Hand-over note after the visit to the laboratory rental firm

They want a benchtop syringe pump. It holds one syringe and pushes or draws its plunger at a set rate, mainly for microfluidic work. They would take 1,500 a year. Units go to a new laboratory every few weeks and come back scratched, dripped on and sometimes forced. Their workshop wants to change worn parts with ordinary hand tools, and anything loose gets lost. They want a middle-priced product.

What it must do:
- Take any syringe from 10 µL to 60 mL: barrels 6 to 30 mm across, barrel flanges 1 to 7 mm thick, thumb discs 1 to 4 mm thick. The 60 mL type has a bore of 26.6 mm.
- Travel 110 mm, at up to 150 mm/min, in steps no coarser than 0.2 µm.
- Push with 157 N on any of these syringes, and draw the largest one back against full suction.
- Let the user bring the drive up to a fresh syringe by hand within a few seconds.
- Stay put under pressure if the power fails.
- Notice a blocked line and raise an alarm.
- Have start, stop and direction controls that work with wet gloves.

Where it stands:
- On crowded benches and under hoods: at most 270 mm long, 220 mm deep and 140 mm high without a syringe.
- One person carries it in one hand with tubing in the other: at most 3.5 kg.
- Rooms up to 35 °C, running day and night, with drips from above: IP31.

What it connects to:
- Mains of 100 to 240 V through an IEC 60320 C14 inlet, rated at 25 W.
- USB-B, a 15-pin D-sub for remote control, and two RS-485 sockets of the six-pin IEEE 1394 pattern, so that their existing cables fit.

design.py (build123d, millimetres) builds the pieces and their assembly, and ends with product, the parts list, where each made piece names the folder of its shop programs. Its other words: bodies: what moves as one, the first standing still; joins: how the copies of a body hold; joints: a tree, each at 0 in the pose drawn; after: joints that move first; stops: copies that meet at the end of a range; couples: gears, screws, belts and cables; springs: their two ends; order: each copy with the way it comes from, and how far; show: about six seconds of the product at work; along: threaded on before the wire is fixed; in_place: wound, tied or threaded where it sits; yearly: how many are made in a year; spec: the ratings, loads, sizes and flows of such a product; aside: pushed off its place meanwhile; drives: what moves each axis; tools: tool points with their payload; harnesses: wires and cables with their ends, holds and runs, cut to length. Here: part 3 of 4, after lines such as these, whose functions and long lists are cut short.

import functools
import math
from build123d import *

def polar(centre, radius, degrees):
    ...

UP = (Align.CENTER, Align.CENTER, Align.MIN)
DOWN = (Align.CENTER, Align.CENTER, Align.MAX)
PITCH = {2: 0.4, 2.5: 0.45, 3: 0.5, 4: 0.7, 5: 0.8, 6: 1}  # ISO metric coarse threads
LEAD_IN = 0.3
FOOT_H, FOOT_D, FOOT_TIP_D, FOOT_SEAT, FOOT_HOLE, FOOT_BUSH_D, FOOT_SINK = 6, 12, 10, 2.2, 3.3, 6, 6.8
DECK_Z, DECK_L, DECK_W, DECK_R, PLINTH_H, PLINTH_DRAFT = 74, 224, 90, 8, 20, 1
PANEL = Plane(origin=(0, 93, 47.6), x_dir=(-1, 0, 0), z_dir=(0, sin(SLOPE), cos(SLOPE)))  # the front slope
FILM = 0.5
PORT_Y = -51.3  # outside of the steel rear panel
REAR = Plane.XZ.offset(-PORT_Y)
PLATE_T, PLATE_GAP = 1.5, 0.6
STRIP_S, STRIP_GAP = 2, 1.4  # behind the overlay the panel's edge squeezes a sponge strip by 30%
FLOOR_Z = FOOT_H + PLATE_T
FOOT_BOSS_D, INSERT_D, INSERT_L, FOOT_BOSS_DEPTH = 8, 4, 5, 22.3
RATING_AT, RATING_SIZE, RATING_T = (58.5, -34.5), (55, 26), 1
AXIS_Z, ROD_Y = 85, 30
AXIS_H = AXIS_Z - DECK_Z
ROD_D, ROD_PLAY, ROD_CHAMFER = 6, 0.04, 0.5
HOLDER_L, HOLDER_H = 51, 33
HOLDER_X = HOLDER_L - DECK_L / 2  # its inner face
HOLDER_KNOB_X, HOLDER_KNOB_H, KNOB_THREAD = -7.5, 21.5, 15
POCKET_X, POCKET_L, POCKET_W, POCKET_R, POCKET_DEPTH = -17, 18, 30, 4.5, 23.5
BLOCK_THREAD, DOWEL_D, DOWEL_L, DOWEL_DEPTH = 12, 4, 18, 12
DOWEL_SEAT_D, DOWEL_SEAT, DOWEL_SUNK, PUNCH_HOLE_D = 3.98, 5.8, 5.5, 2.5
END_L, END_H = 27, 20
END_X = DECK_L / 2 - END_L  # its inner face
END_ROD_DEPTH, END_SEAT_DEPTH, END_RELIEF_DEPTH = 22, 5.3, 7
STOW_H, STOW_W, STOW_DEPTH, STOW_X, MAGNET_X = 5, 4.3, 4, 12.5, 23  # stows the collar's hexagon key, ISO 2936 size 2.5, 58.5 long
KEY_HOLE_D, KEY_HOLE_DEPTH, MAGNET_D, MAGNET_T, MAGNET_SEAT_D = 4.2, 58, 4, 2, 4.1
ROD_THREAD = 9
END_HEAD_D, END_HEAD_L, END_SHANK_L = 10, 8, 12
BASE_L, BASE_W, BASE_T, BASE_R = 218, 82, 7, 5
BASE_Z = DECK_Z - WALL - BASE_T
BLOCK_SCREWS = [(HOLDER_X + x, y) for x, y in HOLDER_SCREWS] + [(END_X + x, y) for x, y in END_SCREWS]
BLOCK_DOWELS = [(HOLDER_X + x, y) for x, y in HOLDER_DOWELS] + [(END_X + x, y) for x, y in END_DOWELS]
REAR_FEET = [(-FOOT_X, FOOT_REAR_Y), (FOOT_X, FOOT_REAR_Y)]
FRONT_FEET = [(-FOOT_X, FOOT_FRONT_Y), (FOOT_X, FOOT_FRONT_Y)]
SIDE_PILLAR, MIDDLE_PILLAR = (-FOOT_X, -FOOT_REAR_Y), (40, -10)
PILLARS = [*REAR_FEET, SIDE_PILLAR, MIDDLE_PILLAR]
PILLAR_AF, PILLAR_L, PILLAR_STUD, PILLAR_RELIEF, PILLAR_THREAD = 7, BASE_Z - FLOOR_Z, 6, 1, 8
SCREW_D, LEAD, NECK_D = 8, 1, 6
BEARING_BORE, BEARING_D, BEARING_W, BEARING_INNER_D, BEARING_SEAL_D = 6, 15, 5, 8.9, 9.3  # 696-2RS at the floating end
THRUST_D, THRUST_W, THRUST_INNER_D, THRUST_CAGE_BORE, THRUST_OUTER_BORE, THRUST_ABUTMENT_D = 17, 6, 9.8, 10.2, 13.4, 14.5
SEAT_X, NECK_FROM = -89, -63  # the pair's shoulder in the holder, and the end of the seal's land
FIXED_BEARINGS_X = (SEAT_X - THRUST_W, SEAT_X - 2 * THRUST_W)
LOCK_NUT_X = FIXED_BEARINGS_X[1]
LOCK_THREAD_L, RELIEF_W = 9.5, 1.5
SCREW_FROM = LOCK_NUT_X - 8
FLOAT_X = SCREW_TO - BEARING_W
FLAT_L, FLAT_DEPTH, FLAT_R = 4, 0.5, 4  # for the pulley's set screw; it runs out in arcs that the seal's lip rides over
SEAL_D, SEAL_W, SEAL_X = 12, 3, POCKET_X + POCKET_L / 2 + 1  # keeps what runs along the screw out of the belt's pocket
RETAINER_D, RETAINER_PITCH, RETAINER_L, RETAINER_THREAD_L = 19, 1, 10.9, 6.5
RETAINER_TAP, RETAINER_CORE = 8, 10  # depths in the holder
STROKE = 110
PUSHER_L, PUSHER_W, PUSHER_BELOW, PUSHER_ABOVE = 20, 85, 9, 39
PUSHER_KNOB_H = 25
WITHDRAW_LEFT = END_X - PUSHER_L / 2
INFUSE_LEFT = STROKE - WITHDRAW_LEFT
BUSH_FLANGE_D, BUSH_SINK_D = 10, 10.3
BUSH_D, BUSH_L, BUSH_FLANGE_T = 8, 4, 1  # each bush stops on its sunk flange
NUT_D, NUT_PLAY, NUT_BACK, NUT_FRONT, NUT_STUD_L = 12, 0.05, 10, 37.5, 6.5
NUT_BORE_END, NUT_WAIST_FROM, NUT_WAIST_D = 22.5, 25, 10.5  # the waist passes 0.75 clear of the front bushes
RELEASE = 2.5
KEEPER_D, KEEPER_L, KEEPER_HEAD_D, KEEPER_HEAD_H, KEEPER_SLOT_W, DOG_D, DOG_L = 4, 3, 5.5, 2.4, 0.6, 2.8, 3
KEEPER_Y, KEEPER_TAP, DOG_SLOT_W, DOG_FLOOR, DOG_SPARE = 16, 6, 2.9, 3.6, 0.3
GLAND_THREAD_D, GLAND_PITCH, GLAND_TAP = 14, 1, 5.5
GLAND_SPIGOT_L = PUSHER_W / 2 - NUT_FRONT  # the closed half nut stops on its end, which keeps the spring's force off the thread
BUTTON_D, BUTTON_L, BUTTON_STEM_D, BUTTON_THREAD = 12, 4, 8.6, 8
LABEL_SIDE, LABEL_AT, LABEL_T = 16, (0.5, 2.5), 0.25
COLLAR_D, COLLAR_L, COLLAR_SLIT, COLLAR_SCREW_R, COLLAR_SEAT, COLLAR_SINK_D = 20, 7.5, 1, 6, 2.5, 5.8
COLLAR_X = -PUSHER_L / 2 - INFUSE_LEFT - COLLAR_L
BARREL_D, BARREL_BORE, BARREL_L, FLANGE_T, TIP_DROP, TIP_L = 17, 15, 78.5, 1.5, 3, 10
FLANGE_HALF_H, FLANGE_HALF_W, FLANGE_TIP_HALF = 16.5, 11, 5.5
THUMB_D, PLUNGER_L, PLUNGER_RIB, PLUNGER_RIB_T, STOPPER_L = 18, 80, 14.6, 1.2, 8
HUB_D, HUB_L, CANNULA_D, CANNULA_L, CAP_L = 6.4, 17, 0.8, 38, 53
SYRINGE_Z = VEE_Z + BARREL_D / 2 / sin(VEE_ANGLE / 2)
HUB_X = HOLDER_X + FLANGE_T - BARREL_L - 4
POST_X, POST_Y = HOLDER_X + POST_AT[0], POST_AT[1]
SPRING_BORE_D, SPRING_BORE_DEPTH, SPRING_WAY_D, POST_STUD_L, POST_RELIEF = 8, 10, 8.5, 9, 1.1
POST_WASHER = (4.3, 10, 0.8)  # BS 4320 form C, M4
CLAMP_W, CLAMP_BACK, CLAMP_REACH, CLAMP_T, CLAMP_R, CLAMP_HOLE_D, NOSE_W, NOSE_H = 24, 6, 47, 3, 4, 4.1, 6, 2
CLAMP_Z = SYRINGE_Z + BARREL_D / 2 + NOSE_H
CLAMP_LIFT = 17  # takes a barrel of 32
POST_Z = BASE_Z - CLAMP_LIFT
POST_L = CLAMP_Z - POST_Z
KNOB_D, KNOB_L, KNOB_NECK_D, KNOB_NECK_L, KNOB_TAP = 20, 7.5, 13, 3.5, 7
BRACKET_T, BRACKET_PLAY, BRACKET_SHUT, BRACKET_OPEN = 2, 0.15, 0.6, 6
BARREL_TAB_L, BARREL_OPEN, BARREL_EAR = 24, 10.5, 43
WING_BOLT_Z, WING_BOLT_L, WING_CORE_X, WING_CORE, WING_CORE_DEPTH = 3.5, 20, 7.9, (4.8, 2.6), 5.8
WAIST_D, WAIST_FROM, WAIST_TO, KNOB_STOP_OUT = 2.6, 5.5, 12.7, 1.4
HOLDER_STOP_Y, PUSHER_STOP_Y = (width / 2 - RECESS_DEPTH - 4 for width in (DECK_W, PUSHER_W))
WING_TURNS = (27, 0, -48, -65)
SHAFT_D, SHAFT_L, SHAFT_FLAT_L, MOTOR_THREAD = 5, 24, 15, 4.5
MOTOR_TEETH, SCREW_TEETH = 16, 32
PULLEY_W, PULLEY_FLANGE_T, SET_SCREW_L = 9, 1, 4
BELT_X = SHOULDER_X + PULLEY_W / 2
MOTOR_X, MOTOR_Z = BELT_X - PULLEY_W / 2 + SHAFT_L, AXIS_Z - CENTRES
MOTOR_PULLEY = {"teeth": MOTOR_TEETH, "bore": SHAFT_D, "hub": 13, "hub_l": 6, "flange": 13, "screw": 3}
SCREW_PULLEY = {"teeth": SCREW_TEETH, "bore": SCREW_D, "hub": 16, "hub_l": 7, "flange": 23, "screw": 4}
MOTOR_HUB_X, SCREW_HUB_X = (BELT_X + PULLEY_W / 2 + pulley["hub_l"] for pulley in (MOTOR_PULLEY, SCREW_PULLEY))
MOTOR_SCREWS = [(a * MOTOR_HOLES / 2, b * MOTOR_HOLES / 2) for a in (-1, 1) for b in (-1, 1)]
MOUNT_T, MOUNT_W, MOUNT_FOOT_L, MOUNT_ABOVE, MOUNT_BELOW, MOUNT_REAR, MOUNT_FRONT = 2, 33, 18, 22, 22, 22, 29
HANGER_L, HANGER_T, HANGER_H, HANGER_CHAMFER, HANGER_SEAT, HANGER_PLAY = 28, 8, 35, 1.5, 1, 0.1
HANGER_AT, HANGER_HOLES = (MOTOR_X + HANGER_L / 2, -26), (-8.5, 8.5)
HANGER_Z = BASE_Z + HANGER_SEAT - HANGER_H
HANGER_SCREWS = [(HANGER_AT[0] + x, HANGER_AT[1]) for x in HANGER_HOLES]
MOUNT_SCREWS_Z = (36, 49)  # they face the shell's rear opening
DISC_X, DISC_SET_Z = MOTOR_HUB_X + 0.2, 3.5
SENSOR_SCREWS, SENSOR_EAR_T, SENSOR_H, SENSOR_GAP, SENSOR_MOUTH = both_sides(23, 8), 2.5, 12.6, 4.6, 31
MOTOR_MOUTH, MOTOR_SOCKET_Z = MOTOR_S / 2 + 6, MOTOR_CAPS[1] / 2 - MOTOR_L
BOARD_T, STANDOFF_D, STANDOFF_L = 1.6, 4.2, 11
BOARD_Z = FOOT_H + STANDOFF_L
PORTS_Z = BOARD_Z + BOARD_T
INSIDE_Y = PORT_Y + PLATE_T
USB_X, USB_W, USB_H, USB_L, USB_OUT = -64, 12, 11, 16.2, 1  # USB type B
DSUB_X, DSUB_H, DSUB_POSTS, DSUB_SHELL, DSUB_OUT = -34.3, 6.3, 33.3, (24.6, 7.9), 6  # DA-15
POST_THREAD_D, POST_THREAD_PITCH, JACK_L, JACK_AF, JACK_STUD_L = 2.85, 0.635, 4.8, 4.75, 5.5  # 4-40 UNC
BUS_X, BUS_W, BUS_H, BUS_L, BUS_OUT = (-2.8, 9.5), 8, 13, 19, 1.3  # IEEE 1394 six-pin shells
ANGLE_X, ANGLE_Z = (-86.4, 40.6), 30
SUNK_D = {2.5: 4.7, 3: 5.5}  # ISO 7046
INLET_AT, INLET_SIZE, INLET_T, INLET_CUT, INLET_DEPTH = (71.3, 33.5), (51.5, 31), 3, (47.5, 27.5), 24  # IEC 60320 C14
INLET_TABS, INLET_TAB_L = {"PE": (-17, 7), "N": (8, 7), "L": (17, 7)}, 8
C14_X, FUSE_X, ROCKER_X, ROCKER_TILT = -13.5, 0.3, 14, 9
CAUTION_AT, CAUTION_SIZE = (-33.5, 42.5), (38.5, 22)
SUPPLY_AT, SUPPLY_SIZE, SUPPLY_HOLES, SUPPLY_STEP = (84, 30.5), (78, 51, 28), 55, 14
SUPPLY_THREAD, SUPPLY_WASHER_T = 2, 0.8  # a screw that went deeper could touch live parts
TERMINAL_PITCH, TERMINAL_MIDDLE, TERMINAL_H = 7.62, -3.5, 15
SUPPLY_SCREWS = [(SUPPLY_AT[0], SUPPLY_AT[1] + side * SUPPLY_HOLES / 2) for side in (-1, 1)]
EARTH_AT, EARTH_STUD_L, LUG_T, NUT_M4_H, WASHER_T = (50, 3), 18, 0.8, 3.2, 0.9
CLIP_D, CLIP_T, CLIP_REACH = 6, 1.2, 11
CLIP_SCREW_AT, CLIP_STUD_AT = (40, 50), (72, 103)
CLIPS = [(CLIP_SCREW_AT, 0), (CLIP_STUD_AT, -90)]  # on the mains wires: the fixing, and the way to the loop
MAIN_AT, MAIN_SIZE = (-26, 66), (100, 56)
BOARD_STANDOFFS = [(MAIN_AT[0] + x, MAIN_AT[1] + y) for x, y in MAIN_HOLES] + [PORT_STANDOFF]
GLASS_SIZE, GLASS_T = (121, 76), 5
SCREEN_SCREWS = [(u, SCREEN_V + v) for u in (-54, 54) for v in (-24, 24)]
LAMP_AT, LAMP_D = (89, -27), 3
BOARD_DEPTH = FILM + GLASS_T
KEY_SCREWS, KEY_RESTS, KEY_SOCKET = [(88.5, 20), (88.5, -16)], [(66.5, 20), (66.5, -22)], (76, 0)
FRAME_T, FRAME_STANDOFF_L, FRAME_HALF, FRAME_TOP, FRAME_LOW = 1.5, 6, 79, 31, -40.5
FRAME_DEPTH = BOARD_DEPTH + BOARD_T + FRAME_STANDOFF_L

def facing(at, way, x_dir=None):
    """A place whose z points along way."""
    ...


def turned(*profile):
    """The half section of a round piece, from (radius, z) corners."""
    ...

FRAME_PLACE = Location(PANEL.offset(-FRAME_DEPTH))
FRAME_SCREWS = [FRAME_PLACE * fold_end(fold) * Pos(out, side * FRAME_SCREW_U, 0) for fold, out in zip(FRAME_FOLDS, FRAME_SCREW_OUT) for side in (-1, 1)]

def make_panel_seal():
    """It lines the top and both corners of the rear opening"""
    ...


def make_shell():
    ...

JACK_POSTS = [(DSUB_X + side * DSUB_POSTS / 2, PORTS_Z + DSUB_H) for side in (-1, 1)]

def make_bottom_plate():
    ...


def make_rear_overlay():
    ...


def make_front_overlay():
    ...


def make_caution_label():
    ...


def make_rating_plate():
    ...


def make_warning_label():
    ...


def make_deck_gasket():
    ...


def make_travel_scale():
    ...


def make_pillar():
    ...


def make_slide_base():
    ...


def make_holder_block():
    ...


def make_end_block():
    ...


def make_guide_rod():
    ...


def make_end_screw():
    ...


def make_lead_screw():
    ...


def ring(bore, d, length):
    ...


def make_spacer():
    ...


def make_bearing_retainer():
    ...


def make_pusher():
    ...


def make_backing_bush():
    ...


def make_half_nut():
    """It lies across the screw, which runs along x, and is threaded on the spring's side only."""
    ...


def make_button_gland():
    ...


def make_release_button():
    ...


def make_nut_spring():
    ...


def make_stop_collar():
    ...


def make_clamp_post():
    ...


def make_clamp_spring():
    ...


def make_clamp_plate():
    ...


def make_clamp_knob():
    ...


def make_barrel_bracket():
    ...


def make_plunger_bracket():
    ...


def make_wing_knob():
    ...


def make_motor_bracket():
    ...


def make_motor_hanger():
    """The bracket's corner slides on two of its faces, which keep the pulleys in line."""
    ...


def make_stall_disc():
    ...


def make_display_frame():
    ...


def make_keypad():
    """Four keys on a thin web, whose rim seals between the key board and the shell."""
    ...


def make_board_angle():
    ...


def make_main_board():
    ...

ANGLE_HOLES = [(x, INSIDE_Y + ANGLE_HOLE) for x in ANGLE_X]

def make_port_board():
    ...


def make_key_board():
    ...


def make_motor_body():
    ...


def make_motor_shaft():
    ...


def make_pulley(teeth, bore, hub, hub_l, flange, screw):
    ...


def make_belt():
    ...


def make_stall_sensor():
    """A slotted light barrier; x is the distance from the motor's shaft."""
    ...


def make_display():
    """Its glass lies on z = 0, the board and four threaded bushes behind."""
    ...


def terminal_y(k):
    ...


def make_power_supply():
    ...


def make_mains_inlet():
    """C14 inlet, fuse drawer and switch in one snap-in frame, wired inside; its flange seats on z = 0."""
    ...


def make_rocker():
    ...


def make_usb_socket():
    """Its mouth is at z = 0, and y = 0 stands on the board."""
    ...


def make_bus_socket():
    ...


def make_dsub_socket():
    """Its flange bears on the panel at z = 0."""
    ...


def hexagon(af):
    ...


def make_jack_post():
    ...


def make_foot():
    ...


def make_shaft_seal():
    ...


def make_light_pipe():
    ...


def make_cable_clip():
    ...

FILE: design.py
def make_barrel():
    """Its flange lies on z = 0 and its tip points to +z; y is up."""
    with BuildPart() as barrel:
        with BuildSketch() as wings:
            side = [(FLANGE_TIP_HALF, -FLANGE_HALF_H), (FLANGE_HALF_W, 0), (FLANGE_TIP_HALF, FLANGE_HALF_H)]
            Polygon(*side, *[(-x, -y) for x, y in side], align=None)
            fillet(wings.vertices(), 3)
        extrude(amount=FLANGE_T)
        Cylinder(BARREL_D / 2, BARREL_L, align=UP)
        fillet(barrel.edges().group_by(Axis.Z)[-1], 1.5)
        Cylinder(BARREL_BORE / 2, BARREL_L - 1.2, align=UP, mode=Mode.SUBTRACT)
        with Locations((0, -TIP_DROP, BARREL_L)):  # Luer taper, 6%
            Cone(2.3, 2, TIP_L, align=UP)
            Hole(1)
    return barrel.part


def make_plunger():
    with BuildPart() as plunger:
        Cylinder(THUMB_D / 2, FLANGE_T, align=UP)
        Box(PLUNGER_RIB, PLUNGER_RIB_T, PLUNGER_L, align=UP)
        Box(PLUNGER_RIB_T, PLUNGER_RIB, PLUNGER_L, align=UP)
        with Locations((0, 0, PLUNGER_L)):
            Cylinder(BARREL_BORE / 2 - 0.03, STOPPER_L, align=UP)
    return plunger.part


def make_needle():
    with BuildPart() as needle:
        revolve(turned((2.18, 0), (3.7, 0), (3.7, 1), (HUB_D / 2, 1), (2.6, 7), (2.6, 11), (1.2, HUB_L), (CANNULA_D / 2, HUB_L),
                       (CANNULA_D / 2, HUB_L + CANNULA_L), (0.25, HUB_L + CANNULA_L), (0.25, 9), (1.94, 8)), Axis.Z)
    return needle.part


def make_needle_cap():
    with BuildPart() as cap:
        revolve(turned((2.6, 0), (4, 0), (4, 3), (3.4, 3), (2.8, CAP_L - 1), (2, CAP_L), (0, CAP_L), (0, CAP_L - 1), (2, CAP_L - 1.5), (2.6, 4)), Axis.Z)
    return cap.part


# ======== Standard parts
SOCKET_HEADS = {3: (5.5, 2.5), 4: (7, 3)}  # ISO 4762: head, key
PAN_HEADS = {2: (4, 1.6), 2.5: (5, 2.1), 2.9: (5.5, 2.4), 3: (5.6, 2.4), 4: (8, 3.1)}  # ISO 7045: head, height
LOCK_NUTS = {4: (7, 3.2, 5), 6: (10, 5.2, 7)}  # ISO 10511: across flats, hexagon, height


def make_socket_screw(d, length):
    head, key = SOCKET_HEADS[d]
    with BuildPart() as screw:
        Cylinder(head / 2, d, align=UP)
        chamfer(screw.edges().group_by(Axis.Z)[-1], d / 10)
        Cylinder(d / 2, length, align=DOWN)
        with BuildSketch(Plane.XY.offset(d)):
            add(hexagon(key))
        extrude(amount=-0.55 * d, mode=Mode.SUBTRACT)
    return screw.part


def cross_recess(d, top):
    with BuildPart() as recess:
        with Locations((0, 0, top)):
            Box(0.9 * d, 0.2 * d, 0.8 * d)
            Box(0.2 * d, 0.9 * d, 0.8 * d)
    return recess.part


def make_pan_screw(d, length):
    head, height = PAN_HEADS[d]
    with BuildPart() as screw:
        Cylinder(head / 2, height, align=UP)
        fillet(screw.edges().group_by(Axis.Z)[-1], height / 2)
        Cylinder(d / 2, length, align=DOWN)
        add(cross_recess(d, height), mode=Mode.SUBTRACT)
    return screw.part


def make_sunk_screw(d, length):
    with BuildPart() as screw:
        revolve(turned((0, 0), (SUNK_D[d] / 2, 0), (d / 2, (d - SUNK_D[d]) / 2), (d / 2, -length), (0, -length)), Axis.Z)
        add(cross_recess(d, 0), mode=Mode.SUBTRACT)
    return screw.part


def make_set_screw(d):
    with BuildPart() as screw:
        Cylinder(d / 2, SET_SCREW_L, align=DOWN)
        chamfer(screw.edges().group_by(Axis.Z)[0], 0.7 * PITCH[d])
        extrude(hexagon(d / 2), amount=-d / 2, mode=Mode.SUBTRACT)
    return screw.part


def make_keeper_screw():
    with BuildPart() as screw:
        Cylinder(KEEPER_HEAD_D / 2, KEEPER_HEAD_H, align=UP)
        chamfer(screw.edges().group_by(Axis.Z)[-1], LEAD_IN)
        Cylinder(KEEPER_D / 2, KEEPER_L, align=DOWN)
        Cylinder(DOG_D / 2, KEEPER_L + DOG_L, align=DOWN)
        with Locations((0, 0, KEEPER_HEAD_H)):
            Box(KEEPER_HEAD_D + 1, KEEPER_SLOT_W, KEEPER_HEAD_H, mode=Mode.SUBTRACT)
    return screw.part


def make_knob_bolt():
    with BuildPart() as bolt:
        extrude(hexagon(7), amount=2.8)
        Cylinder(2, WAIST_FROM, align=DOWN)
        Cylinder(WAIST_D / 2, WING_BOLT_L, align=DOWN)
        with Locations((0, 0, -WAIST_TO)):
            Cylinder(2, WING_BOLT_L - WAIST_TO, align=DOWN)
    return bolt.part


def make_nut(d, af, height):
    with BuildPart() as nut:
        extrude(hexagon(af), amount=height)
        Hole(d / 2)
    return nut.part


def make_lock_nut(d):
    af, steel, height = LOCK_NUTS[d]
    with BuildPart() as nut:
        extrude(hexagon(af), amount=steel)
        with Locations((0, 0, steel)):
            Cone(0.47 * af, 0.4 * af, height - steel, align=UP)
        Hole(d / 2)
    return nut.part


def make_pin(d, length, edge):
    with BuildPart() as pin:
        Cylinder(d / 2, length, align=UP)
        chamfer(pin.edges().filter_by(GeomType.CIRCLE), edge)
    return pin.part


def make_split_ring(bore, d, length):
    with BuildPart() as split_ring:
        add(ring(bore, d, length))
        Box(d, 0.4, length, align=(Align.MIN, Align.CENTER, Align.MIN), mode=Mode.SUBTRACT)
    return split_ring.part


def make_insert():
    with BuildPart() as insert:
        Cylinder(INSERT_D / 2, INSERT_L, align=DOWN)
        Hole(3 / 2)
    return insert.part


def make_bush():
    """Its flange seats on z = 0."""
    with BuildPart() as bush:
        Cylinder(BUSH_FLANGE_D / 2, BUSH_FLANGE_T, align=UP)
        Cylinder(BUSH_D / 2, BUSH_L - BUSH_FLANGE_T, align=DOWN)
        Hole(ROD_D / 2)
        rims = bush.edges().filter_by(GeomType.CIRCLE).group_by(Axis.Z)
        chamfer(rims[0] + rims[-1], 0.2)
    return bush.part


def make_thrust_outer_ring():
    """The outer ring with its cage of balls."""
    with BuildPart() as outer:
        add(ring(THRUST_OUTER_BORE, THRUST_D, THRUST_W))
        chamfer(outer.edges().filter_by(GeomType.CIRCLE).group_by(SortBy.RADIUS)[-1], LEAD_IN)
        with Locations((0, 0, 1)):
            add(ring(THRUST_CAGE_BORE, THRUST_OUTER_BORE, THRUST_W - 2))
    return outer.part


# ======== Places
PX, NX, PY, NY, PZ, NZ = (1, 0, 0), (-1, 0, 0), (0, 1, 0), (0, -1, 0), (0, 0, 1), (0, 0, -1)


def on_screw(x, way=PX):
    """On the lead screw's axis, the piece's x pointing down."""
    return facing((x, 0, AXIS_Z), way, NZ)


def on_motor(x, way=NX):
    return facing((x, 0, MOTOR_Z), way, NZ)


def on_rear(x, z, out=0):
    return Location(REAR) * Pos(x, z, out)


def on_slope(u, v, depth):
    return Location(PANEL) * Pos(u, v, -depth)


def from_below(places, z):
    return [facing((x, y, z), NZ, PX) for x, y in places]


def set_screws(place, pulley):
    """The first bears on the shaft's flat, the second on its round."""
    out, z = pulley["bore"] / 2 + SET_SCREW_L, pulley["hub_l"] / 2
    return [place * facing((out - FLAT_DEPTH, 0, z), PX), place * facing((0, out, z), PY)]


KNOB_SEATS = [((x, side * (half + BRACKET_PLAY), z), (0, side, 0))
              for x, half, z in ((HOLDER_X + HOLDER_KNOB_X, DECK_W / 2, DECK_Z + HOLDER_KNOB_H), (0, PUSHER_W / 2, AXIS_Z + PUSHER_KNOB_H))
              for side in (-1, 1)]
KNOB_PLACES = [facing(at, way, PX) * Rot(0, 0, turn) for (at, way), turn in zip(KNOB_SEATS, WING_TURNS)]
KNOB_STOPS = [facing((HOLDER_X + HOLDER_KNOB_X, y, DECK_Z + HOLDER_KNOB_H + KNOB_STOP_OUT + SET_SCREW_L), PZ) for y in (-HOLDER_STOP_Y, HOLDER_STOP_Y)]
KNOB_STOPS += [facing((KNOB_STOP_OUT + SET_SCREW_L, y, AXIS_Z + PUSHER_KNOB_H), PX) for y in (-PUSHER_STOP_Y, PUSHER_STOP_Y)]
COLLAR_PLACE = facing((COLLAR_X, ROD_Y, AXIS_Z), PX, PY)
MOUNT_X = MOTOR_X - MOUNT_T
MOUNT_Y = HANGER_AT[1] - HANGER_T / 2 - MOUNT_T
EARTH_NUTS_Z = [FLOOR_Z + WASHER_T + k * (NUT_M4_H + LUG_T + WASHER_T) for k in range(3)]

if __name__ == "__main__":
    inner_ring, outer_ring = ring(BEARING_BORE, THRUST_INNER_D, THRUST_W), make_thrust_outer_ring()
    rod, end_screw, bush, pillar = make_guide_rod(), make_end_screw(), make_bush(), make_pillar()
    wing_knob, knob_bolt, foot = make_wing_knob(), make_knob_bolt(), make_foot()
    board_angle, bus_socket, jack_post = make_board_angle(), make_bus_socket(), make_jack_post()
    board_screw, nut_m4 = make_pan_screw(3, 5), make_nut(4, 7, NUT_M4_H)
    assembly = Compound(children=[
        Location() * make_shell(),  # Shell-1
        Pos(0, 0, FOOT_H) * make_bottom_plate(),  # Bottom plate-1
        on_rear(0, 0) * make_rear_overlay(),  # Rear overlay-1
        on_rear(0, 0, -STRIP_S) * make_panel_seal(),  # Panel seal-1
        on_rear(*CAUTION_AT, FILM) * make_caution_label(),  # Caution label-1
        on_slope(0, 0, FILM) * make_front_overlay(),  # Front overlay-1
        Pos(*RATING_AT, FOOT_H - RATING_T) * make_rating_plate(),  # Rating plate-1
        *[Pos(x, y, FOOT_H) * foot for x, y in REAR_FEET + FRONT_FEET],  # Foot

        *[Pos(x, y, FOOT_H - FOOT_SEAT) * ring(FOOT_HOLE, FOOT_BUSH_D, FOOT_SEAT) for x, y in REAR_FEET + FRONT_FEET],  # Foot bush
        *[place * make_pan_screw(3, 10) for place in from_below(REAR_FEET + FRONT_FEET, FOOT_H - FOOT_SEAT)],  # Foot screw
        facing((*MIDDLE_PILLAR, FOOT_H), NZ) * make_pan_screw(3, 8),  # Pillar screw-1
        facing((*SIDE_PILLAR, FOOT_H), NZ) * make_sunk_screw(3, 8),  # Sunk screw-1
        *[place * make_insert() for place in from_below(FRONT_FEET, FLOOR_Z)],  # Insert
        *[Pos(x, y, FLOOR_Z) * pillar for x, y in PILLARS],  # Pillar

        Pos(0, 0, BASE_Z) * make_slide_base(),  # Slide base-1
        Pos(HOLDER_X, 0, DECK_Z) * make_holder_block(),  # Holder block-1
        Pos(END_X, 0, DECK_Z) * make_end_block(),  # End block-1
        Pos(HOLDER_X + POCKET_X, 0, DECK_Z) * make_deck_gasket(),  # Deck gasket-1
        Pos((HOLDER_X + END_X) / 2, 0, DECK_Z) * make_travel_scale(),  # Travel scale-1
        *[place * make_socket_screw(4, 20) for place in from_below(BLOCK_SCREWS, BASE_Z)],  # Block screw
        *[Pos(x, y, BASE_Z + BASE_T - DOWEL_SUNK) * make_pin(DOWEL_D, DOWEL_L, 0.4) for x, y in BLOCK_DOWELS],  # Dowel
        *[facing((END_X + END_ROD_DEPTH, y, AXIS_Z), PX) * rod for y in (-ROD_Y, ROD_Y)],  # Guide rod
        *[facing((END_X + END_L, y, AXIS_Z), PX) * end_screw for y in (-ROD_Y, ROD_Y)],  # End screw
        facing((END_X + MAGNET_X, STOW_DEPTH - DECK_W / 2, DECK_Z + STOW_H), PY) * make_pin(MAGNET_D, MAGNET_T, 0.2),  # Key magnet-1

        on_screw(0) * make_lead_screw(),  # Lead screw-1
        on_screw(FLOAT_X) * ring(BEARING_BORE, BEARING_INNER_D, BEARING_W),  # Bearing inner ring-1
        on_screw(FLOAT_X) * ring(BEARING_SEAL_D, BEARING_D, BEARING_W),  # Bearing outer ring-1
        *[on_screw(x) * inner_ring for x in FIXED_BEARINGS_X],  # Fixed bearing inner ring
        *[on_screw(x) * outer_ring for x in FIXED_BEARINGS_X],  # Fixed bearing outer ring
        on_screw(SEAT_X) * make_spacer(),  # Spacer-1
        on_screw(LOCK_NUT_X, NX) * make_lock_nut(6),  # Lock nut-1
        on_screw(FIXED_BEARINGS_X[1]) * make_bearing_retainer(),  # Bearing retainer-1
        on_screw(HOLDER_X + SEAL_X) * make_shaft_seal(),  # Shaft seal-1
        on_screw(SCREW_HUB_X, NX) * make_pulley(**SCREW_PULLEY),  # Screw pulley-1
        *[place * make_set_screw(4) for place in set_screws(on_screw(SCREW_HUB_X, NX), SCREW_PULLEY)],  # Large set screw
        on_screw(BELT_X) * make_belt(),  # Belt-1

        facing((MOUNT_X, 0, MOTOR_Z), PX, PY) * make_motor_bracket(),  # Motor bracket-1
        *[facing((HANGER_AT[0], MOUNT_Y, z), NY) * make_socket_screw(4, 8) for z in MOUNT_SCREWS_Z],  # Bracket screw
        Pos(*HANGER_AT, HANGER_Z) * make_motor_hanger(),  # Motor hanger-1
        *[place * make_socket_screw(4, 40) for place in from_below(HANGER_SCREWS, HANGER_Z)],  # Hanger screw
        on_motor(MOTOR_X) * make_motor_body(),  # Motor body-1
        on_motor(MOTOR_X) * make_motor_shaft(),  # Motor shaft-1
        *[facing((MOUNT_X, y, MOTOR_Z + z), NX) * make_socket_screw(3, 6) for y, z in MOTOR_SCREWS],  # Motor screw
        on_motor(MOTOR_HUB_X) * make_pulley(**MOTOR_PULLEY),  # Motor pulley-1
        *[place * make_set_screw(3) for place in set_screws(on_motor(MOTOR_HUB_X), MOTOR_PULLEY)],  # Small set screw
        on_motor(DISC_X, PX) * make_stall_disc(),  # Stall disc-1
        on_motor(DISC_X, PX) * facing((SHAFT_D / 2 + SET_SCREW_L, 0, DISC_SET_Z), PX) * make_set_screw(3),  # Disc screw-1
        facing((MOUNT_X, 0, MOTOR_Z), NX, PY) * make_stall_sensor(),  # Stall sensor-1
        *[facing((MOUNT_X - SENSOR_EAR_T, y, MOTOR_Z + z), NX) * make_pan_screw(2, 5) for y, z in SENSOR_SCREWS],  # Sensor screw

        Pos(0, 0, AXIS_Z) * make_pusher(),  # Pusher-1
        *[facing((side * (PUSHER_L / 2 - BUSH_FLANGE_T), y, AXIS_Z), (side, 0, 0)) * bush for side in (-1, 1) for y in (-ROD_Y, ROD_Y)],  # Bush
        facing((0, 0, AXIS_Z), PY, PX) * make_half_nut(),  # Half nut-1
        facing((0, -NUT_BORE_END, AXIS_Z), PY) * make_nut_spring(),  # Nut spring-1
        facing((BUSH_FLANGE_T - PUSHER_L / 2, 0, AXIS_Z), NX) * make_backing_bush(),  # Backing bush-1
        facing((-PUSHER_L / 2, KEEPER_Y, AXIS_Z), NX) * make_keeper_screw(),  # Keeper screw-1
        facing((0, PUSHER_W / 2, AXIS_Z), NY) * make_button_gland(),  # Button gland-1
        facing((0, NUT_FRONT, AXIS_Z), NY) * make_release_button(),  # Release button-1
        Pos(*LABEL_AT, AXIS_Z + PUSHER_ABOVE) * make_warning_label(),  # Warning label-1
        COLLAR_PLACE * make_stop_collar(),  # Stop collar-1
        COLLAR_PLACE * facing((COLLAR_SCREW_R, COLLAR_SEAT, COLLAR_L / 2), PY) * make_socket_screw(3, 8),  # Collar screw-1

        Pos(POST_X, POST_Y, POST_Z) * make_clamp_post(),  # Clamp post-1
        Pos(POST_X, POST_Y, POST_Z) * make_clamp_spring(),  # Clamp spring-1
        facing((POST_X, POST_Y, POST_Z), NZ) * ring(*POST_WASHER),  # Post washer-1
        facing((POST_X, POST_Y, POST_Z - POST_WASHER[2]), NZ) * make_lock_nut(4),  # Post nut-1
        Pos(POST_X, POST_Y, CLAMP_Z) * make_clamp_plate(),  # Clamp plate-1
        facing((POST_X, POST_Y, CLAMP_Z + CLAMP_T), NZ) * make_clamp_knob(),  # Clamp knob-1
        facing((HOLDER_X + FLANGE_T + BRACKET_T, 0, DECK_Z + HOLDER_KNOB_H), NX, NY) * make_barrel_bracket(),  # Barrel bracket-1
        facing((-PUSHER_L / 2 - FLANGE_T - BRACKET_T, 0, AXIS_Z + PUSHER_KNOB_H), PX, PY) * make_plunger_bracket(),  # Plunger bracket-1
        *[place * wing_knob for place in KNOB_PLACES],  # Wing knob
        *[place * Pos(0, 0, WING_BOLT_Z) * knob_bolt for place in KNOB_PLACES],  # Knob bolt
        *[place * make_set_screw(3) for place in KNOB_STOPS],  # Knob stop

        facing((HOLDER_X + FLANGE_T, 0, SYRINGE_Z), NX, NY) * make_barrel(),  # Syringe barrel-1
        facing((-PUSHER_L / 2, 0, SYRINGE_Z), NX, NY) * make_plunger(),  # Syringe plunger-1
        facing((HUB_X, 0, SYRINGE_Z - TIP_DROP), NX) * make_needle(),  # Needle-1
        facing((HUB_X - 7, 0, SYRINGE_Z - TIP_DROP), NX) * make_needle_cap(),  # Needle cap-1

        FRAME_PLACE * make_display_frame(),  # Display frame-1
        *[place * Rot(180, 0, 0) * make_pan_screw(2.9, 8) for place in FRAME_SCREWS],  # Frame screw
        on_slope(0, 0, FILM) * make_display(),  # Display-1
        *[on_slope(u, v, FRAME_DEPTH) * Rot(180, 0, 0) * board_screw for u, v in SCREEN_SCREWS],  # Display screw
        *[on_slope(u, v, FRAME_DEPTH) * ring(3, STANDOFF_D, FRAME_STANDOFF_L) for u, v in KEY_SCREWS + KEY_RESTS],  # Key standoff
        on_slope(0, 0, BOARD_DEPTH + BOARD_T) * make_key_board(),  # Key board-1
        *[on_slope(u, v, BOARD_DEPTH) * board_screw for u, v in KEY_SCREWS],  # Key board screw
        on_slope(0, 0, BOARD_DEPTH) * make_keypad(),  # Keypad-1
        on_slope(*LAMP_AT, 0) * make_light_pipe(),  # Light pipe-1

        *[Pos(x, y, FOOT_H) * ring(3, STANDOFF_D, STANDOFF_L) for x, y in BOARD_STANDOFFS],  # Board standoff
        *[Pos(x, y, PORTS_Z) * board_screw for x, y in BOARD_STANDOFFS],  # Board screw
        Pos(*MAIN_AT, BOARD_Z) * make_main_board(),  # Main board-1
        Pos(0, 0, BOARD_Z) * make_port_board(),  # Port board-1
        *[Pos(x, INSIDE_Y, PORTS_Z) * board_angle for x in ANGLE_X],  # Board angle
        *[place * make_pan_screw(2.5, 4) for place in from_below(ANGLE_HOLES, BOARD_Z)],  # Angle screw
        *[on_rear(x, ANGLE_Z) * make_sunk_screw(2.5, 4) for x in ANGLE_X],  # Panel screw
        on_rear(USB_X, PORTS_Z, USB_OUT) * make_usb_socket(),  # USB socket-1
        on_rear(DSUB_X, PORTS_Z + DSUB_H, -PLATE_T) * make_dsub_socket(),  # Control socket-1
        *[on_rear(x, z) * Rot(0, 0, 30) * jack_post for x, z in JACK_POSTS],  # Jack post
        *[on_rear(x, PORTS_Z, BUS_OUT) * bus_socket for x in BUS_X],  # Bus socket
        on_rear(*INLET_AT, FILM) * make_mains_inlet(),  # Mains inlet-1
        on_rear(INLET_AT[0] + ROCKER_X, INLET_AT[1], FILM + INLET_T) * Rot(ROCKER_TILT, 0, 0) * make_rocker(),  # Mains rocker-1
        Pos(*SUPPLY_AT, FLOOR_Z) * Rot(0, 0, 90) * make_power_supply(),  # Power supply-1
        *[place * make_split_ring(3.1, 6.2, SUPPLY_WASHER_T) for place in from_below(SUPPLY_SCREWS, FOOT_H)],  # Supply washer
        *[place * make_pan_screw(3, 4) for place in from_below(SUPPLY_SCREWS, FOOT_H - SUPPLY_WASHER_T)],  # Supply screw
        Pos(*EARTH_AT, FOOT_H) * make_pin(4, EARTH_STUD_L, 0.2),  # Earth stud-1
        *[Pos(*EARTH_AT, z) * nut_m4 for z in EARTH_NUTS_Z],  # Earth nut
        *[Pos(*EARTH_AT, z - WASHER_T) * make_split_ring(4.1, 7.6, WASHER_T) for z in EARTH_NUTS_Z],  # Lock washer
        *[Pos(*at, FLOOR_Z) * Rot(0, 0, turn) * make_cable_clip() for at, turn in CLIPS],  # Cable clip
        facing((*CLIP_SCREW_AT, FOOT_H), NZ) * make_pan_screw(4, 10),  # Clip screw-1
        Pos(*CLIP_STUD_AT, FOOT_H) * make_pin(4, 10, 0.2),  # Clip stud-1
        *[Pos(*at, FLOOR_Z + 2 * CLIP_T) * make_lock_nut(4) for at, _ in CLIPS],  # Clip nut
    ])


# ======== Product
def made(name, material, finish, **more):
    return {name: {"folder": name.lower().replace(" ", "_"), "material": material, "finish": finish, **more}}


def bought(name, material, finish, grams, **more):
    return {"bought": name, "material": material, "finish": finish, "grams": grams, **more}


def thread(male, d, start, end, pitch=None):
    return {"male": male, "d": d, "pitch": pitch or PITCH[d], "from": list(start), "to": list(end)}


def axial(male, d, start, end, pitch=None):
    return thread(male, d, (0, 0, start), (0, 0, end), pitch)


def copies(name, *numbers):
    return [f"{name}-{k}" for k in numbers]


def put(names, way=None, travel=0):
    step = {"put": [names] if isinstance(names, str) else names}
    return {**step, "from": list(way), "travel": travel} if way else step


def bearing(name, k):
    return [f"{name} inner ring-{k}", f"{name} outer ring-{k}"]


def joint(name, kind, on, moves, at, axis, **more):
    return {"name": name, "type": kind, "on": on, "moves": moves, "at": list(at), "axis": list(axis), **more}


def screw_angle(feed):
    return -360 * feed / LEAD


def pulley_entry(pulley, grams):
    seats = [thread(False, pulley["screw"], *[(*polar((0, 0), pulley[d] / 2, angle), pulley["hub_l"] / 2) for d in ("bore", "hub")]) for angle in (0, 90)]
    return bought(f"timing pulley GT2, {pulley['teeth']} teeth, 6 mm belt, bore {pulley['bore']}", "aluminium 6061", "aluminium", grams, threads=seats)


def inlet_tab(pole):
    x, y = INLET_TABS[pole]
    return {"on": "Mains inlet-1", "by": "spade 4.8", "out": PY, "row": PX,
            "at": [INLET_AT[0] + x, PORT_Y - FILM + INLET_DEPTH + 1, INLET_AT[1] + y]}


def supply_terminal(k):
    """In turn: live, neutral, earth, 0 V, 24 V. A ring lug stays on a slack screw."""
    return {"on": "Power supply-1", "by": "ring M3", "out": PY, "row": PZ,
            "at": [SUPPLY_AT[0] - terminal_y(k), SUPPLY_AT[1] + (SUPPLY_SIZE[0] - SUPPLY_STEP) / 2, FLOOR_Z + TERMINAL_H]}


def earth_lug(k, out):
    return {"on": "Earth stud-1", "by": "ring M4", "at": [*EARTH_AT, EARTH_NUTS_Z[k] + NUT_M4_H], "out": out, "row": PZ}


def clip_hold(k):
    at, turn = CLIPS[k - 1]
    return {"by": f"Cable clip-{k}", "at": [*polar(at, CLIP_REACH, turn), FLOOR_Z + CLIP_T + CLIP_D / 2], "along": [*polar((0, 0), 1, turn + 90), 0]}


def main_plug(ref):
    return {"board": "Main board-1", "ref": ref}


def pin_to_pin(nets, far, size="AWG26"):
    colours = ("red", "black", "white", "green", "blue", "yellow", "orange", "violet", "grey", "brown", "pink", "black")
    return [[net, f"main.{k}", f"{far}.{k}", f"{size} {colour}", 0.3 if k < 3 else 0.01] for k, (net, colour) in enumerate(zip(nets, colours), 1)]


# Pin order of the plugs between the boards and units
MOTOR_NETS = ["A2", "A1", "B1", "B2"]
SENSOR_NETS = ["+5V", "GND", "STALL"]
DISPLAY_NETS = ["+5V", "GND", "LCD_TX", "LCD_RX"]
KEY_NETS = ["LAMP", "GND", "KEY_REV", "KEY_FWD", "KEY_STOP", "KEY_RUN"]
LINK_NETS = ["+3V3", "GND", "USB_TX", "USB_RX", "BUS_TX", "BUS_RX", "BUS_DE", "IN_RUN", "IN_DIR", "OUT_RUN", "OUT_DIR", "GND"]

ALUMINIUM, STAINLESS, GALVANISED = "aluminium 6061-T6", "stainless steel 303", "galvanised steel DX51D"
MOTOR = "NEMA 17 stepper motor 42 x 34, 1.8 deg, 1.3 A, 0.26 N m, D shaft 5, JST PH socket"
INLET = "IEC C14 inlet with two-pole switch and fuse T1A, 250 V, wired inside, snap-in 2 mm"
FIXED_BEARING = "angular contact ball bearing 706 A, 6 x 17 x 6, greased, one of a matched DF pair"
FLOATING_BEARING = "deep groove ball bearing 696-2RS, 6 x 15 x 5, sealed, greased"
SYRINGE = "disposable syringe 10 mL, eccentric Luer slip"
FOOT = "rubber foot 12 x 6 with moulded-in steel bush, M3, 3 kg"
NORMAL, INWARD = tuple(PANEL.z_dir), tuple(-PANEL.z_dir)
KNOBS = ["rear holder knob", "front holder knob", "rear pusher knob", "front pusher knob"]
THRUST = 157

product = {
    "name": "Laboratory syringe pump",
    "yearly": 1500,
    "pieces": {
        **made("Shell", "PC-ABS V0", "#f2f1ec plastic"),
        **made("Bottom plate", GALVANISED, "zinc steel"),
        **made("Rear overlay", "PC", "#26262a plastic"),
        **made("Front overlay", "PET", "#26262a plastic"),
        **made("Caution label", "PET", "#26262a plastic"),
        **made("Warning label", "PET", "#f2b705 plastic"),
        **made("Rating plate", "aluminium 5052-H32", "aluminium"),
        **made("Travel scale", "PET", "#cfd0d2 plastic"),
        **made("Deck gasket", "foam", "black foam"),
        **made("Pillar", "brass C360", "brass", threads=[axial(True, 3, PILLAR_L + PILLAR_RELIEF, PILLAR_L + PILLAR_STUD)]),
        **made("Slide base", ALUMINIUM, "aluminium", threads=[thread(False, 3, (x, y, 0), (x, y, BASE_T)) for x, y in PILLARS]),
        **made("Holder block", ALUMINIUM, "anodised aluminium",
               threads=[thread(False, RETAINER_D, (-HOLDER_L, 0, AXIS_H), (RETAINER_TAP - HOLDER_L, 0, AXIS_H), RETAINER_PITCH)]),
        **made("End block", ALUMINIUM, "anodised aluminium"),
        **made("Pusher", ALUMINIUM, "anodised aluminium",
               threads=[thread(False, GLAND_THREAD_D, (0, PUSHER_W / 2, 0), (0, PUSHER_W / 2 - GLAND_TAP, 0), GLAND_PITCH),
                        thread(False, KEEPER_D, (-PUSHER_L / 2, KEEPER_Y, 0), (-NUT_D / 2, KEEPER_Y, 0))]),
        **made("Guide rod", "hardened shaft steel", "chrome", threads=[axial(False, 4, 0, -ROD_THREAD)]),
        **made("End screw", STAINLESS, "stainless steel", threads=[axial(True, 4, -1.5, -END_SHANK_L)]),
        **made("Lead screw", STAINLESS, "stainless steel", threads=[axial(True, BEARING_BORE, SCREW_FROM, SCREW_FROM + LOCK_THREAD_L)]),
        **made("Spacer", STAINLESS, "stainless steel"),
        **made("Bearing retainer", ALUMINIUM, "anodised aluminium", threads=[axial(True, RETAINER_D, RETAINER_THREAD_L - RETAINER_L, -RETAINER_L, RETAINER_PITCH)]),
        **made("Half nut", "phosphor bronze", "bronze", threads=[axial(True, 5, NUT_FRONT + RELIEF_W, NUT_FRONT + NUT_STUD_L)]),
        **made("Backing bush", "phosphor bronze", "bronze"),
        **made("Nut spring", "spring steel", "steel"),
        **made("Button gland", STAINLESS, "stainless steel", threads=[axial(True, GLAND_THREAD_D, RELIEF_W, GLAND_SPIGOT_L, GLAND_PITCH)]),
        **made("Release button", STAINLESS, "stainless steel", threads=[axial(False, 5, 0, -BUTTON_THREAD)]),
        **made("Stop collar", ALUMINIUM, "anodised aluminium"),
        **made("Clamp post", STAINLESS, "stainless steel", threads=[axial(True, 4, -POST_RELIEF, -POST_STUD_L), axial(True, 4, POST_L + POST_RELIEF, POST_L + POST_STUD_L)]),
        **made("Clamp spring", "spring steel", "steel"),
        **made("Clamp plate", ALUMINIUM, "anodised aluminium"),
        **made("Clamp knob", ALUMINIUM, "anodised aluminium", threads=[axial(False, 4, 0, -KNOB_TAP)]),
        **made("Barrel bracket", "stainless steel 304", "stainless steel"),
        **made("Plunger bracket", "stainless steel 304", "stainless steel"),
        **made("Wing knob", "PA6-GF30", "black plastic"),
        **made("Motor bracket", GALVANISED, "zinc steel"),
        **made("Motor hanger", ALUMINIUM, "aluminium"),
        **made("Stall disc", ALUMINIUM, "aluminium"),
        **made("Display frame", GALVANISED, "zinc steel"),
        **made("Board angle", GALVANISED, "zinc steel"),
        **made("Keypad", "silicone", "light grey rubber"),
        **made("Main board", "FR4", "green"),
        **made("Port board", "FR4", "green"),
        **made("Key board", "FR4", "green"),
        "Motor body": bought(MOTOR, "laminated steel", "black paint", 212, threads=[thread(False, 3, (x, y, 0), (x, y, -MOTOR_THREAD)) for x, y in MOTOR_SCREWS]),
        "Motor shaft": bought(MOTOR, STAINLESS, "ground steel", 8),
        "Motor pulley": pulley_entry(MOTOR_PULLEY, 3.3),
        "Screw pulley": pulley_entry(SCREW_PULLEY, 10),
        "Belt": bought("timing belt GT2, 6 wide, endless, 144 long, 72 teeth", "rubber", "black rubber", 1.1, flexible=True),
        "Stall sensor": bought("slotted optical sensor 5 V 20 mA, gap 4.6, side mount, JST PH socket", "PBT", "black plastic", 2),
        "Bearing inner ring": bought(FLOATING_BEARING, "bearing steel 100Cr6", "steel", 1.2),
        "Bearing outer ring": bought(FLOATING_BEARING, "bearing steel 100Cr6", "steel", 2.7),
        "Fixed bearing inner ring": bought(FIXED_BEARING, "bearing steel 100Cr6", "steel", 1.8),
        "Fixed bearing outer ring": bought(FIXED_BEARING, "bearing steel 100Cr6", "steel", 4.2),
        "Panel seal": bought("self-adhesive closed-cell EPDM sponge strip 2 x 2, 210 long", "foam", "black foam", 0.15),
        "Shaft seal": bought("lip seal G 8 x 12 x 3, NBR", "rubber", "black rubber", 0.5),
        "Bush": bought("flanged sintered bronze bush 6 x 8 x 4, flange 10 x 1, oiled", "sintered bronze", "bronze, brass-coloured", 0.8),
        "Display": bought("5 inch capacitive touch display module 800 x 480, serial, 5 V 1.5 W", "glass", "#10161f plastic", 125,
                          threads=[thread(False, 3, (u, v, FILM + FRAME_T - FRAME_DEPTH), (u, v, -GLASS_T - BOARD_T)) for u, v in SCREEN_SCREWS]),
        "Power supply": bought("enclosed power supply 100-240 V to 24 V 25 W, 1.1 A, 78 x 51 x 28", "aluminium", "aluminium", 170,
                               threads=[thread(False, 3, (x, 0, 0), (x, 0, SUPPLY_THREAD)) for x in (-SUPPLY_HOLES / 2, SUPPLY_HOLES / 2)]),
        "Mains inlet": bought(INLET, "PA6", "black plastic", 27),
        "Mains rocker": bought(INLET, "PC", "black plastic", 1.5),
        "USB socket": bought("USB-B socket, right angle, for boards", "tinned steel", "nickel", 3),
        "Control socket": bought("D-sub DA-15 socket, right angle, for boards", "PBT", "nickel", 11,
                                 threads=[thread(False, POST_THREAD_D, (x, 0, 0), (x, 0, -5), POST_THREAD_PITCH) for x in (-DSUB_POSTS / 2, DSUB_POSTS / 2)]),
        "Jack post": bought("D-sub jack post 4-40 UNC", "brass", "nickel", 0.7, threads=[axial(True, POST_THREAD_D, 0, -JACK_STUD_L, POST_THREAD_PITCH)]),
        "Bus socket": bought("IEEE 1394 six-pin socket, upright, for boards", "tinned steel", "nickel", 3),
        "Foot": bought(FOOT, "rubber", "black rubber", 0.55),
        "Foot bush": bought(FOOT, "steel", "zinc steel", 0.35),
        "Light pipe": bought("front-mount light pipe 2.8 x 4, head 3.8", "PC", "clear", 0.04),
        "Cable clip": bought("nylon P-clip 6 mm, M4", "PA6", "black plastic", 0.6),
        "Syringe barrel": bought(SYRINGE, "PP", "clear", 4.5, prop=True),
        "Syringe plunger": bought(SYRINGE, "PP", "white plastic", 3.5, prop=True),
        "Needle": bought("needle 21G x 38 with Luer hub", "PP", "#4fd6ae plastic", 0.4, prop=True),
        "Needle cap": bought("needle cap", "PP", "clear", 0.6, prop=True),
        "Key magnet": {"bought": "MAGNET 4x2"},
        "Knob bolt": bought("hexagon bolt ISO 4017 M4 x 20, A2, shank waisted to 2.6", "stainless steel", "stainless steel", 2.4,
                            threads=[axial(True, 4, -WAIST_TO, -WING_BOLT_L)]),
        "Block screw": {"bought": "ISO4762 M4x20"},
        "Bracket screw": {"bought": "ISO4762 M4x8"},
        "Hanger screw": {"bought": "ISO4762 M4x40"},
        "Motor screw": {"bought": "ISO4762 M3x6"},
        "Collar screw": {"bought": "ISO4762 M3x8"},
        "Large set screw": {"bought": "ISO4026 M4x4"},
        **{name: {"bought": "ISO4026 M3x4"} for name in ("Small set screw", "Disc screw", "Knob stop")},
        "Foot screw": {"bought": "ISO7045 M3x10"},
        "Pillar screw": {"bought": "ISO7045 M3x8"},
        "Supply screw": {"bought": "ISO7045 M3x4"},
        **{name: {"bought": "ISO7045 M3x5"} for name in ("Board screw", "Display screw", "Key board screw")},
        "Sensor screw": {"bought": "ISO7045 M2x5"},
        "Angle screw": {"bought": "ISO7045 M2.5x4"},
        "Clip screw": {"bought": "ISO7045 M4x10"},
        "Frame screw": {"bought": "TAPPING 2.9x8"},
        "Panel screw": bought("countersunk screw ISO 7046 M2.5 x 4", "steel", "zinc steel", 0.2, threads=[axial(True, 2.5, -1.1, -4)]),
        "Sunk screw": bought("countersunk screw ISO 7046 M3 x 8", "steel", "zinc steel", 0.45, threads=[axial(True, 3, -1.3, -8)]),
        "Lock nut": {"bought": "ISO7040 M6"},
        "Earth nut": {"bought": "ISO4032 M4"},
        **{name: {"bought": "ISO10511 M4"} for name in ("Post nut", "Clip nut")},
        "Post washer": bought("washer M4, BS 4320 form C, 4.3 x 10 x 0.8", "steel", "zinc steel", 0.4),
        "Supply washer": bought("spring lock washer M3, DIN 127 B", "spring steel", "zinc steel", 0.1),
        "Earth stud": {"bought": "STUD M4x18"},
        "Clip stud": {"bought": "STUD M4x10"},
        "Lock washer": bought("spring lock washer M4, DIN 127 B", "spring steel", "zinc steel", 0.2),
        "Board standoff": {"bought": "STANDOFF M3x11"},
        "Key standoff": {"bought": "STANDOFF M3x6"},
        "Insert": {"bought": "INSERT M3x5"},
        "Dowel": {"bought": "ISO2338 4x18"},
        "Keeper screw": bought("slotted pan head screw with dog point DIN 922 M4 x 3 x 3, A2", "stainless steel", "stainless steel", 0.8,
                               threads=[axial(True, KEEPER_D, 0, -KEEPER_L)]),
    },
    "bodies": {
        "frame": ["Bottom plate-1"],
        "pusher": ["Pusher-1", *copies("Bush", 1, 2, 3, 4), "Backing bush-1", "Nut spring-1", "Keeper screw-1", "Button gland-1",
                   *copies("Knob stop", 3, 4), "Warning label-1", "Syringe plunger-1"],
        "lead screw": ["Lead screw-1", "Bearing inner ring-1", *copies("Fixed bearing inner ring", 1, 2), "Spacer-1", "Lock nut-1",
                       "Screw pulley-1", *copies("Large set screw", 1, 2)],
        "rotor": ["Motor shaft-1", "Motor pulley-1", *copies("Small set screw", 1, 2), "Stall disc-1", "Disc screw-1"],
        "half nut": ["Half nut-1", "Release button-1"],
        "barrel clamp": ["Clamp post-1", "Clamp plate-1", "Clamp knob-1", "Post washer-1", "Post nut-1"],
        "barrel bracket": ["Barrel bracket-1"],
        "plunger bracket": ["Plunger bracket-1"],
        **{name: [f"Wing knob-{k}", f"Knob bolt-{k}"] for k, name in enumerate(KNOBS, 1)},
        "stop collar": ["Stop collar-1", "Collar screw-1"],
        "rocker": ["Mains rocker-1"],
        "needle cap": ["Needle cap-1"],
    },
    # The set screws, keeper, gland, button, retainer, clamp knob, pillars and the screws on the motor bracket also get low-strength thread locker
    "joins": [
        *[[name, "Bottom plate-1", "press"] for name in (*copies("Board standoff", 1, 2, 3, 4, 5), "Earth stud-1", "Clip stud-1")],  # self-clinching
        *[[name, "Display frame-1", "press"] for name in copies("Key standoff", 1, 2, 3, 4)],  # self-clinching
        *[[name, "Shell-1", "press"] for name in copies("Insert", 1, 2)],  # knurled and melted in
        # Dowels (m6), the rods' bushes (s7) and the seal are sold oversize, and drawn at their nominal size
        *[[name, "Slide base-1", "press"] for name in copies("Dowel", 1, 2, 3, 4)],
        *[[name, "Pusher-1", "press"] for name in (*copies("Bush", 1, 2, 3, 4), "Backing bush-1")],
        ["Shaft seal-1", "Holder block-1", "press"],
        ["Bearing outer ring-1", "End block-1", "press"],
        *[[f"Wing knob-{k}", f"Knob bolt-{k}", "overmould"] for k in (1, 2, 3, 4)],
        *[[name, "Port board-1", "solder"] for name in ("USB socket-1", "Control socket-1", *copies("Bus socket", 1, 2))],
        ["Mains inlet-1", "Bottom plate-1", "snap"],
        ["Needle-1", "Syringe barrel-1", "press"],  # a Luer taper that is pushed on and pulled off by hand
        ["Rear overlay-1", "Bottom plate-1", "glue"],
        ["Rating plate-1", "Bottom plate-1", "glue"],
        ["Caution label-1", "Rear overlay-1", "glue"],
        *[["Front overlay-1", name, "glue"] for name in ("Shell-1", "Display-1", "Light pipe-1")],
        ["Travel scale-1", "Shell-1", "glue"],
        ["Panel seal-1", "Shell-1", "glue"],
        ["Warning label-1", "Pusher-1", "glue"],
        ["Key magnet-1", "End block-1", "glue"],
    ],

    "joints": [
        # With the button pressed the pusher also slides by hand while the screw stands still
        joint("feed", "slide", "frame", "pusher", (0, 0, AXIS_Z), PX, range=[-INFUSE_LEFT, WITHDRAW_LEFT]),
        joint("screw", "hinge", "frame", "lead screw", (SEAT_X, 0, AXIS_Z), PX, range=[screw_angle(WITHDRAW_LEFT), screw_angle(-INFUSE_LEFT)]),
        joint("motor", "hinge", "frame", "rotor", (MOTOR_X, 0, MOTOR_Z), PX),
        joint("release", "slide", "pusher", "half nut", (0, 0, AXIS_Z), NY, range=[0, RELEASE]),
        # It lies on the barrel, and is lifted to swing aside; with no syringe it sinks 13 more, on to the holder
        joint("clamp", "turn-slide", "frame", "barrel clamp", (POST_X, POST_Y, DECK_Z + HOLDER_H), PZ,
              range=[0, CLAMP_LIFT], after={"clamp.slide": CLAMP_LIFT}),
        *[joint(name, "screw", on, name, at, way, pitch=PITCH[4], range=[0, 720])
          for name, on, (at, way) in zip(KNOBS, ("frame", "frame", "pusher", "pusher"), KNOB_SEATS)],
        # Both ranges start on this syringe's flanges; on thinner ones the slots let the brackets close 0.9 more
        joint("barrel bracket", "slide", "frame", "barrel bracket", (HOLDER_X, 0, DECK_Z + HOLDER_KNOB_H), PX,
              range=[0, BARREL_OPEN - FLANGE_T], after={name: 180 for name in KNOBS[:2]}, holds_by=["Wing knob-1", "Barrel bracket-1"]),
        joint("plunger bracket", "slide", "pusher", "plunger bracket", (0, 0, AXIS_Z + PUSHER_KNOB_H), NX,
              range=[0, BRACKET_OPEN - FLANGE_T], after={name: 180 for name in KNOBS[2:]}, holds_by=["Wing knob-3", "Plunger bracket-1"]),
        joint("collar", "slide", "frame", "stop collar", (COLLAR_X, ROD_Y, AXIS_Z), PX,
              range=[HOLDER_X - COLLAR_X, STROKE], after={"screw": screw_angle(WITHDRAW_LEFT)},  # its screw is slackened first
              holds_by=["Stop collar-1", "Guide rod-2"]),
        joint("mains switch", "hinge", "frame", "rocker", (INLET_AT[0] + ROCKER_X, PORT_Y - FILM - INLET_T, INLET_AT[1]), NX,
              range=[0, 2 * ROCKER_TILT], holds_by=["Mains rocker-1", "Mains inlet-1"]),
        joint("needle cap", "slide", "frame", "needle cap", (HUB_X, 0, SYRINGE_Z - TIP_DROP), NX, range=[0, CAP_L], loose=True),
    ],
    "stops": [
        {"joint": "feed", "at": -INFUSE_LEFT, "between": ["Pusher-1", "Stop collar-1"]},
        {"joint": "feed", "at": WITHDRAW_LEFT, "between": ["Pusher-1", "End block-1"]},
        {"joint": "clamp.slide", "at": CLAMP_LIFT, "between": ["Post washer-1", "Slide base-1"]},
        {"joint": "release", "at": 0, "between": ["Half nut-1", "Button gland-1"]},
        {"joint": "release", "at": RELEASE, "between": ["Release button-1", "Button gland-1"]},
    ],
    # 200 steps x 16 microsteps x 32 / 16 teeth on a lead of 1 mm: 0.156 um a microstep
    "couples": [
        {"follows": "feed", "drive": "screw", "ratio": -LEAD / 360, "between": ["Half nut-1", "Lead screw-1"]},
        {"follows": "motor", "drive": "screw", "ratio": SCREW_TEETH / MOTOR_TEETH, "between": ["Motor pulley-1", "Screw pulley-1"], "belt": "Belt-1"},
    ],
    # At the driver's full current the motor gives the screw 0.39 N m at rest and at least 0.27 N m at full speed.
    # With thread, half nut and bushes in PTFE grease, 157 N on a 60 mL syringe needs 0.15 N m.
    # The controller limits the current to little more than that, and below the 0.25 N m at which the half nut could open.
    # 150 turns a minute feed 150 mm. The screw locks itself, so after a stall the controller backs it off half a turn, which frees the button.
    "drives": [{"joint": "screw", "by": ["Motor body-1", "Motor shaft-1"], "rated": 0.24, "peak": 0.34, "speed": 900}],
    "tools": [{"on": "Pusher-1", "at": [-PUSHER_L / 2, 0, SYRINGE_Z], "payload_kg": 0.1}],
    "springs": [
        {"copy": "Nut spring-1", "from": ["pusher", [0, -NUT_BORE_END, AXIS_Z]], "to": ["half nut", [0, -NUT_BACK, AXIS_Z]]},
        {"copy": "Clamp spring-1", "from": ["barrel clamp", [POST_X, POST_Y, POST_Z]], "to": ["frame", [POST_X, POST_Y, DECK_Z + SPRING_BORE_DEPTH]]},
    ],
    # Rails
    #   100-240 V AC, 0.6 A: inlet, fuse and two-pole rocker, to the supply by "Mains". The rocker cuts the drive.
    #   The stop key clears a latch that holds the driver off until the controller arms it again.
    #   Earth: inlet to the stud, and on to the supply; the pillars bond the slide to the bottom plate.
    #   24 V, 1.1 A: supply to main board J1 by "Supply", for the stepper driver and the 5 V converter.
    #   5 V, 0.5 A: main board, for the display, the stall sensor and the 3.3 V regulator.
    #   3.3 V, 0.15 A: main board, for the controller and the port board.
    # Motor, rated 1.3 A a phase and run at up to 1.03 A: TMC2226 driver (2 A), J2, by "Motor". Stall sensor: counter input, J3, by "Sensor".
    # Display: serial port, J4, by "Display". Keys, with the stop key, and lamp: J5, by "Keys".
    # USB, RS-485, remote start/stop and direction, and the two status outputs: J6, by "Link".
    "harnesses": [
        {"name": "Mains", "after": "Earth nut-2",
         "ends": {"l_in": inlet_tab("L"), "n_in": inlet_tab("N"), "stud": earth_lug(1, PY),
                  "l": supply_terminal(0), "n": supply_terminal(1), "pe": supply_terminal(2)},
         "holds": {"pair": {"at": [72, 12, 41], "along": (-0.8, 0.6, 0)}, "side": clip_hold(1), "front": clip_hold(2)},
         "runs": [["l_in", 35, "pair"], ["n_in", 30, "pair"], {"via": ["pair", 65, [53, 27, 35], "side", 55, "front"], "cover": "sleeve"},
                  ["stud", 40, "side"], ["front", 45, "l"], ["front", 38, "n"], ["front", 32, "pe"]],
         "wires": [["L", "l_in.1", "l.1", "0.75 mm2 brown", 0.6], ["N", "n_in.1", "n.1", "0.75 mm2 blue", 0.6],
                   ["PE", "stud.1", "pe.1", "0.75 mm2 green-yellow"]]},
        {"name": "Earth", "after": "Earth nut-1",
         "ends": {"inlet": inlet_tab("PE"), "stud": earth_lug(0, (-0.6, 0.8, 0))},
         "runs": [["inlet", 75, [38, 22, 28], "stud"]],
         "wires": [["PE", "inlet.1", "stud.1", "0.75 mm2 green-yellow"]]},
        {"name": "Supply", "after": "Board screw-1",
         "ends": {"minus": supply_terminal(3), "plus": supply_terminal(4), "main": main_plug("J1")},
         "holds": {"pair": {"at": [56, 82, 29], "along": NX}},
         "runs": [["minus", 32, "pair"], ["plus", 24, "pair"], {"via": ["pair", 50, "main"], "cover": "twisted"}],
         "wires": [["VIN", "plus.1", "main.1", "AWG22 red", 1.1], ["GND", "minus.1", "main.2", "AWG22 black", 1.1]]},
        {"name": "Link", "after": "Board screw-1",
         "ends": {"main": main_plug("J6"), "ports": {"board": "Port board-1", "ref": "J5"}},
         "runs": [{"via": ["main", 75, "ports"], "cover": "ties"}],
         "wires": pin_to_pin(LINK_NETS, "ports")},
        {"name": "Motor", "after": "Board screw-1",
         "ends": {"main": main_plug("J2"),
                  "motor": {"on": "Motor body-1", "by": "JST PH 6", "at": [MOTOR_X - MOTOR_SOCKET_Z, MOTOR_MOUTH, MOTOR_Z], "out": PY, "row": PZ, "keyed": "label"}},
         "runs": [{"via": ["main", 120, [-45, 56, 52], [-14, 50, 50], "motor"], "cover": "twisted"}],
         "wires": [[net, f"main.{k}", f"motor.{pin}", f"AWG24 {colour}", 1.3]
                   for k, (net, pin, colour) in enumerate(zip(MOTOR_NETS, (4, 1, 3, 6), ("green", "black", "red", "blue")), 1)]},
        {"name": "Sensor", "after": "Board screw-1",
         "ends": {"main": main_plug("J3"),
                  "sensor": {"on": "Stall sensor-1", "by": "JST PH 3", "at": [MOUNT_X - SENSOR_H / 2 - 1, SENSOR_MOUTH, MOTOR_Z], "out": PY, "row": PX}},
         "runs": [{"via": ["main", 120, [-55, 64, 42], [-90, 58, 42], "sensor"], "cover": "twisted"}],
         "wires": pin_to_pin(SENSOR_NETS, "sensor")},
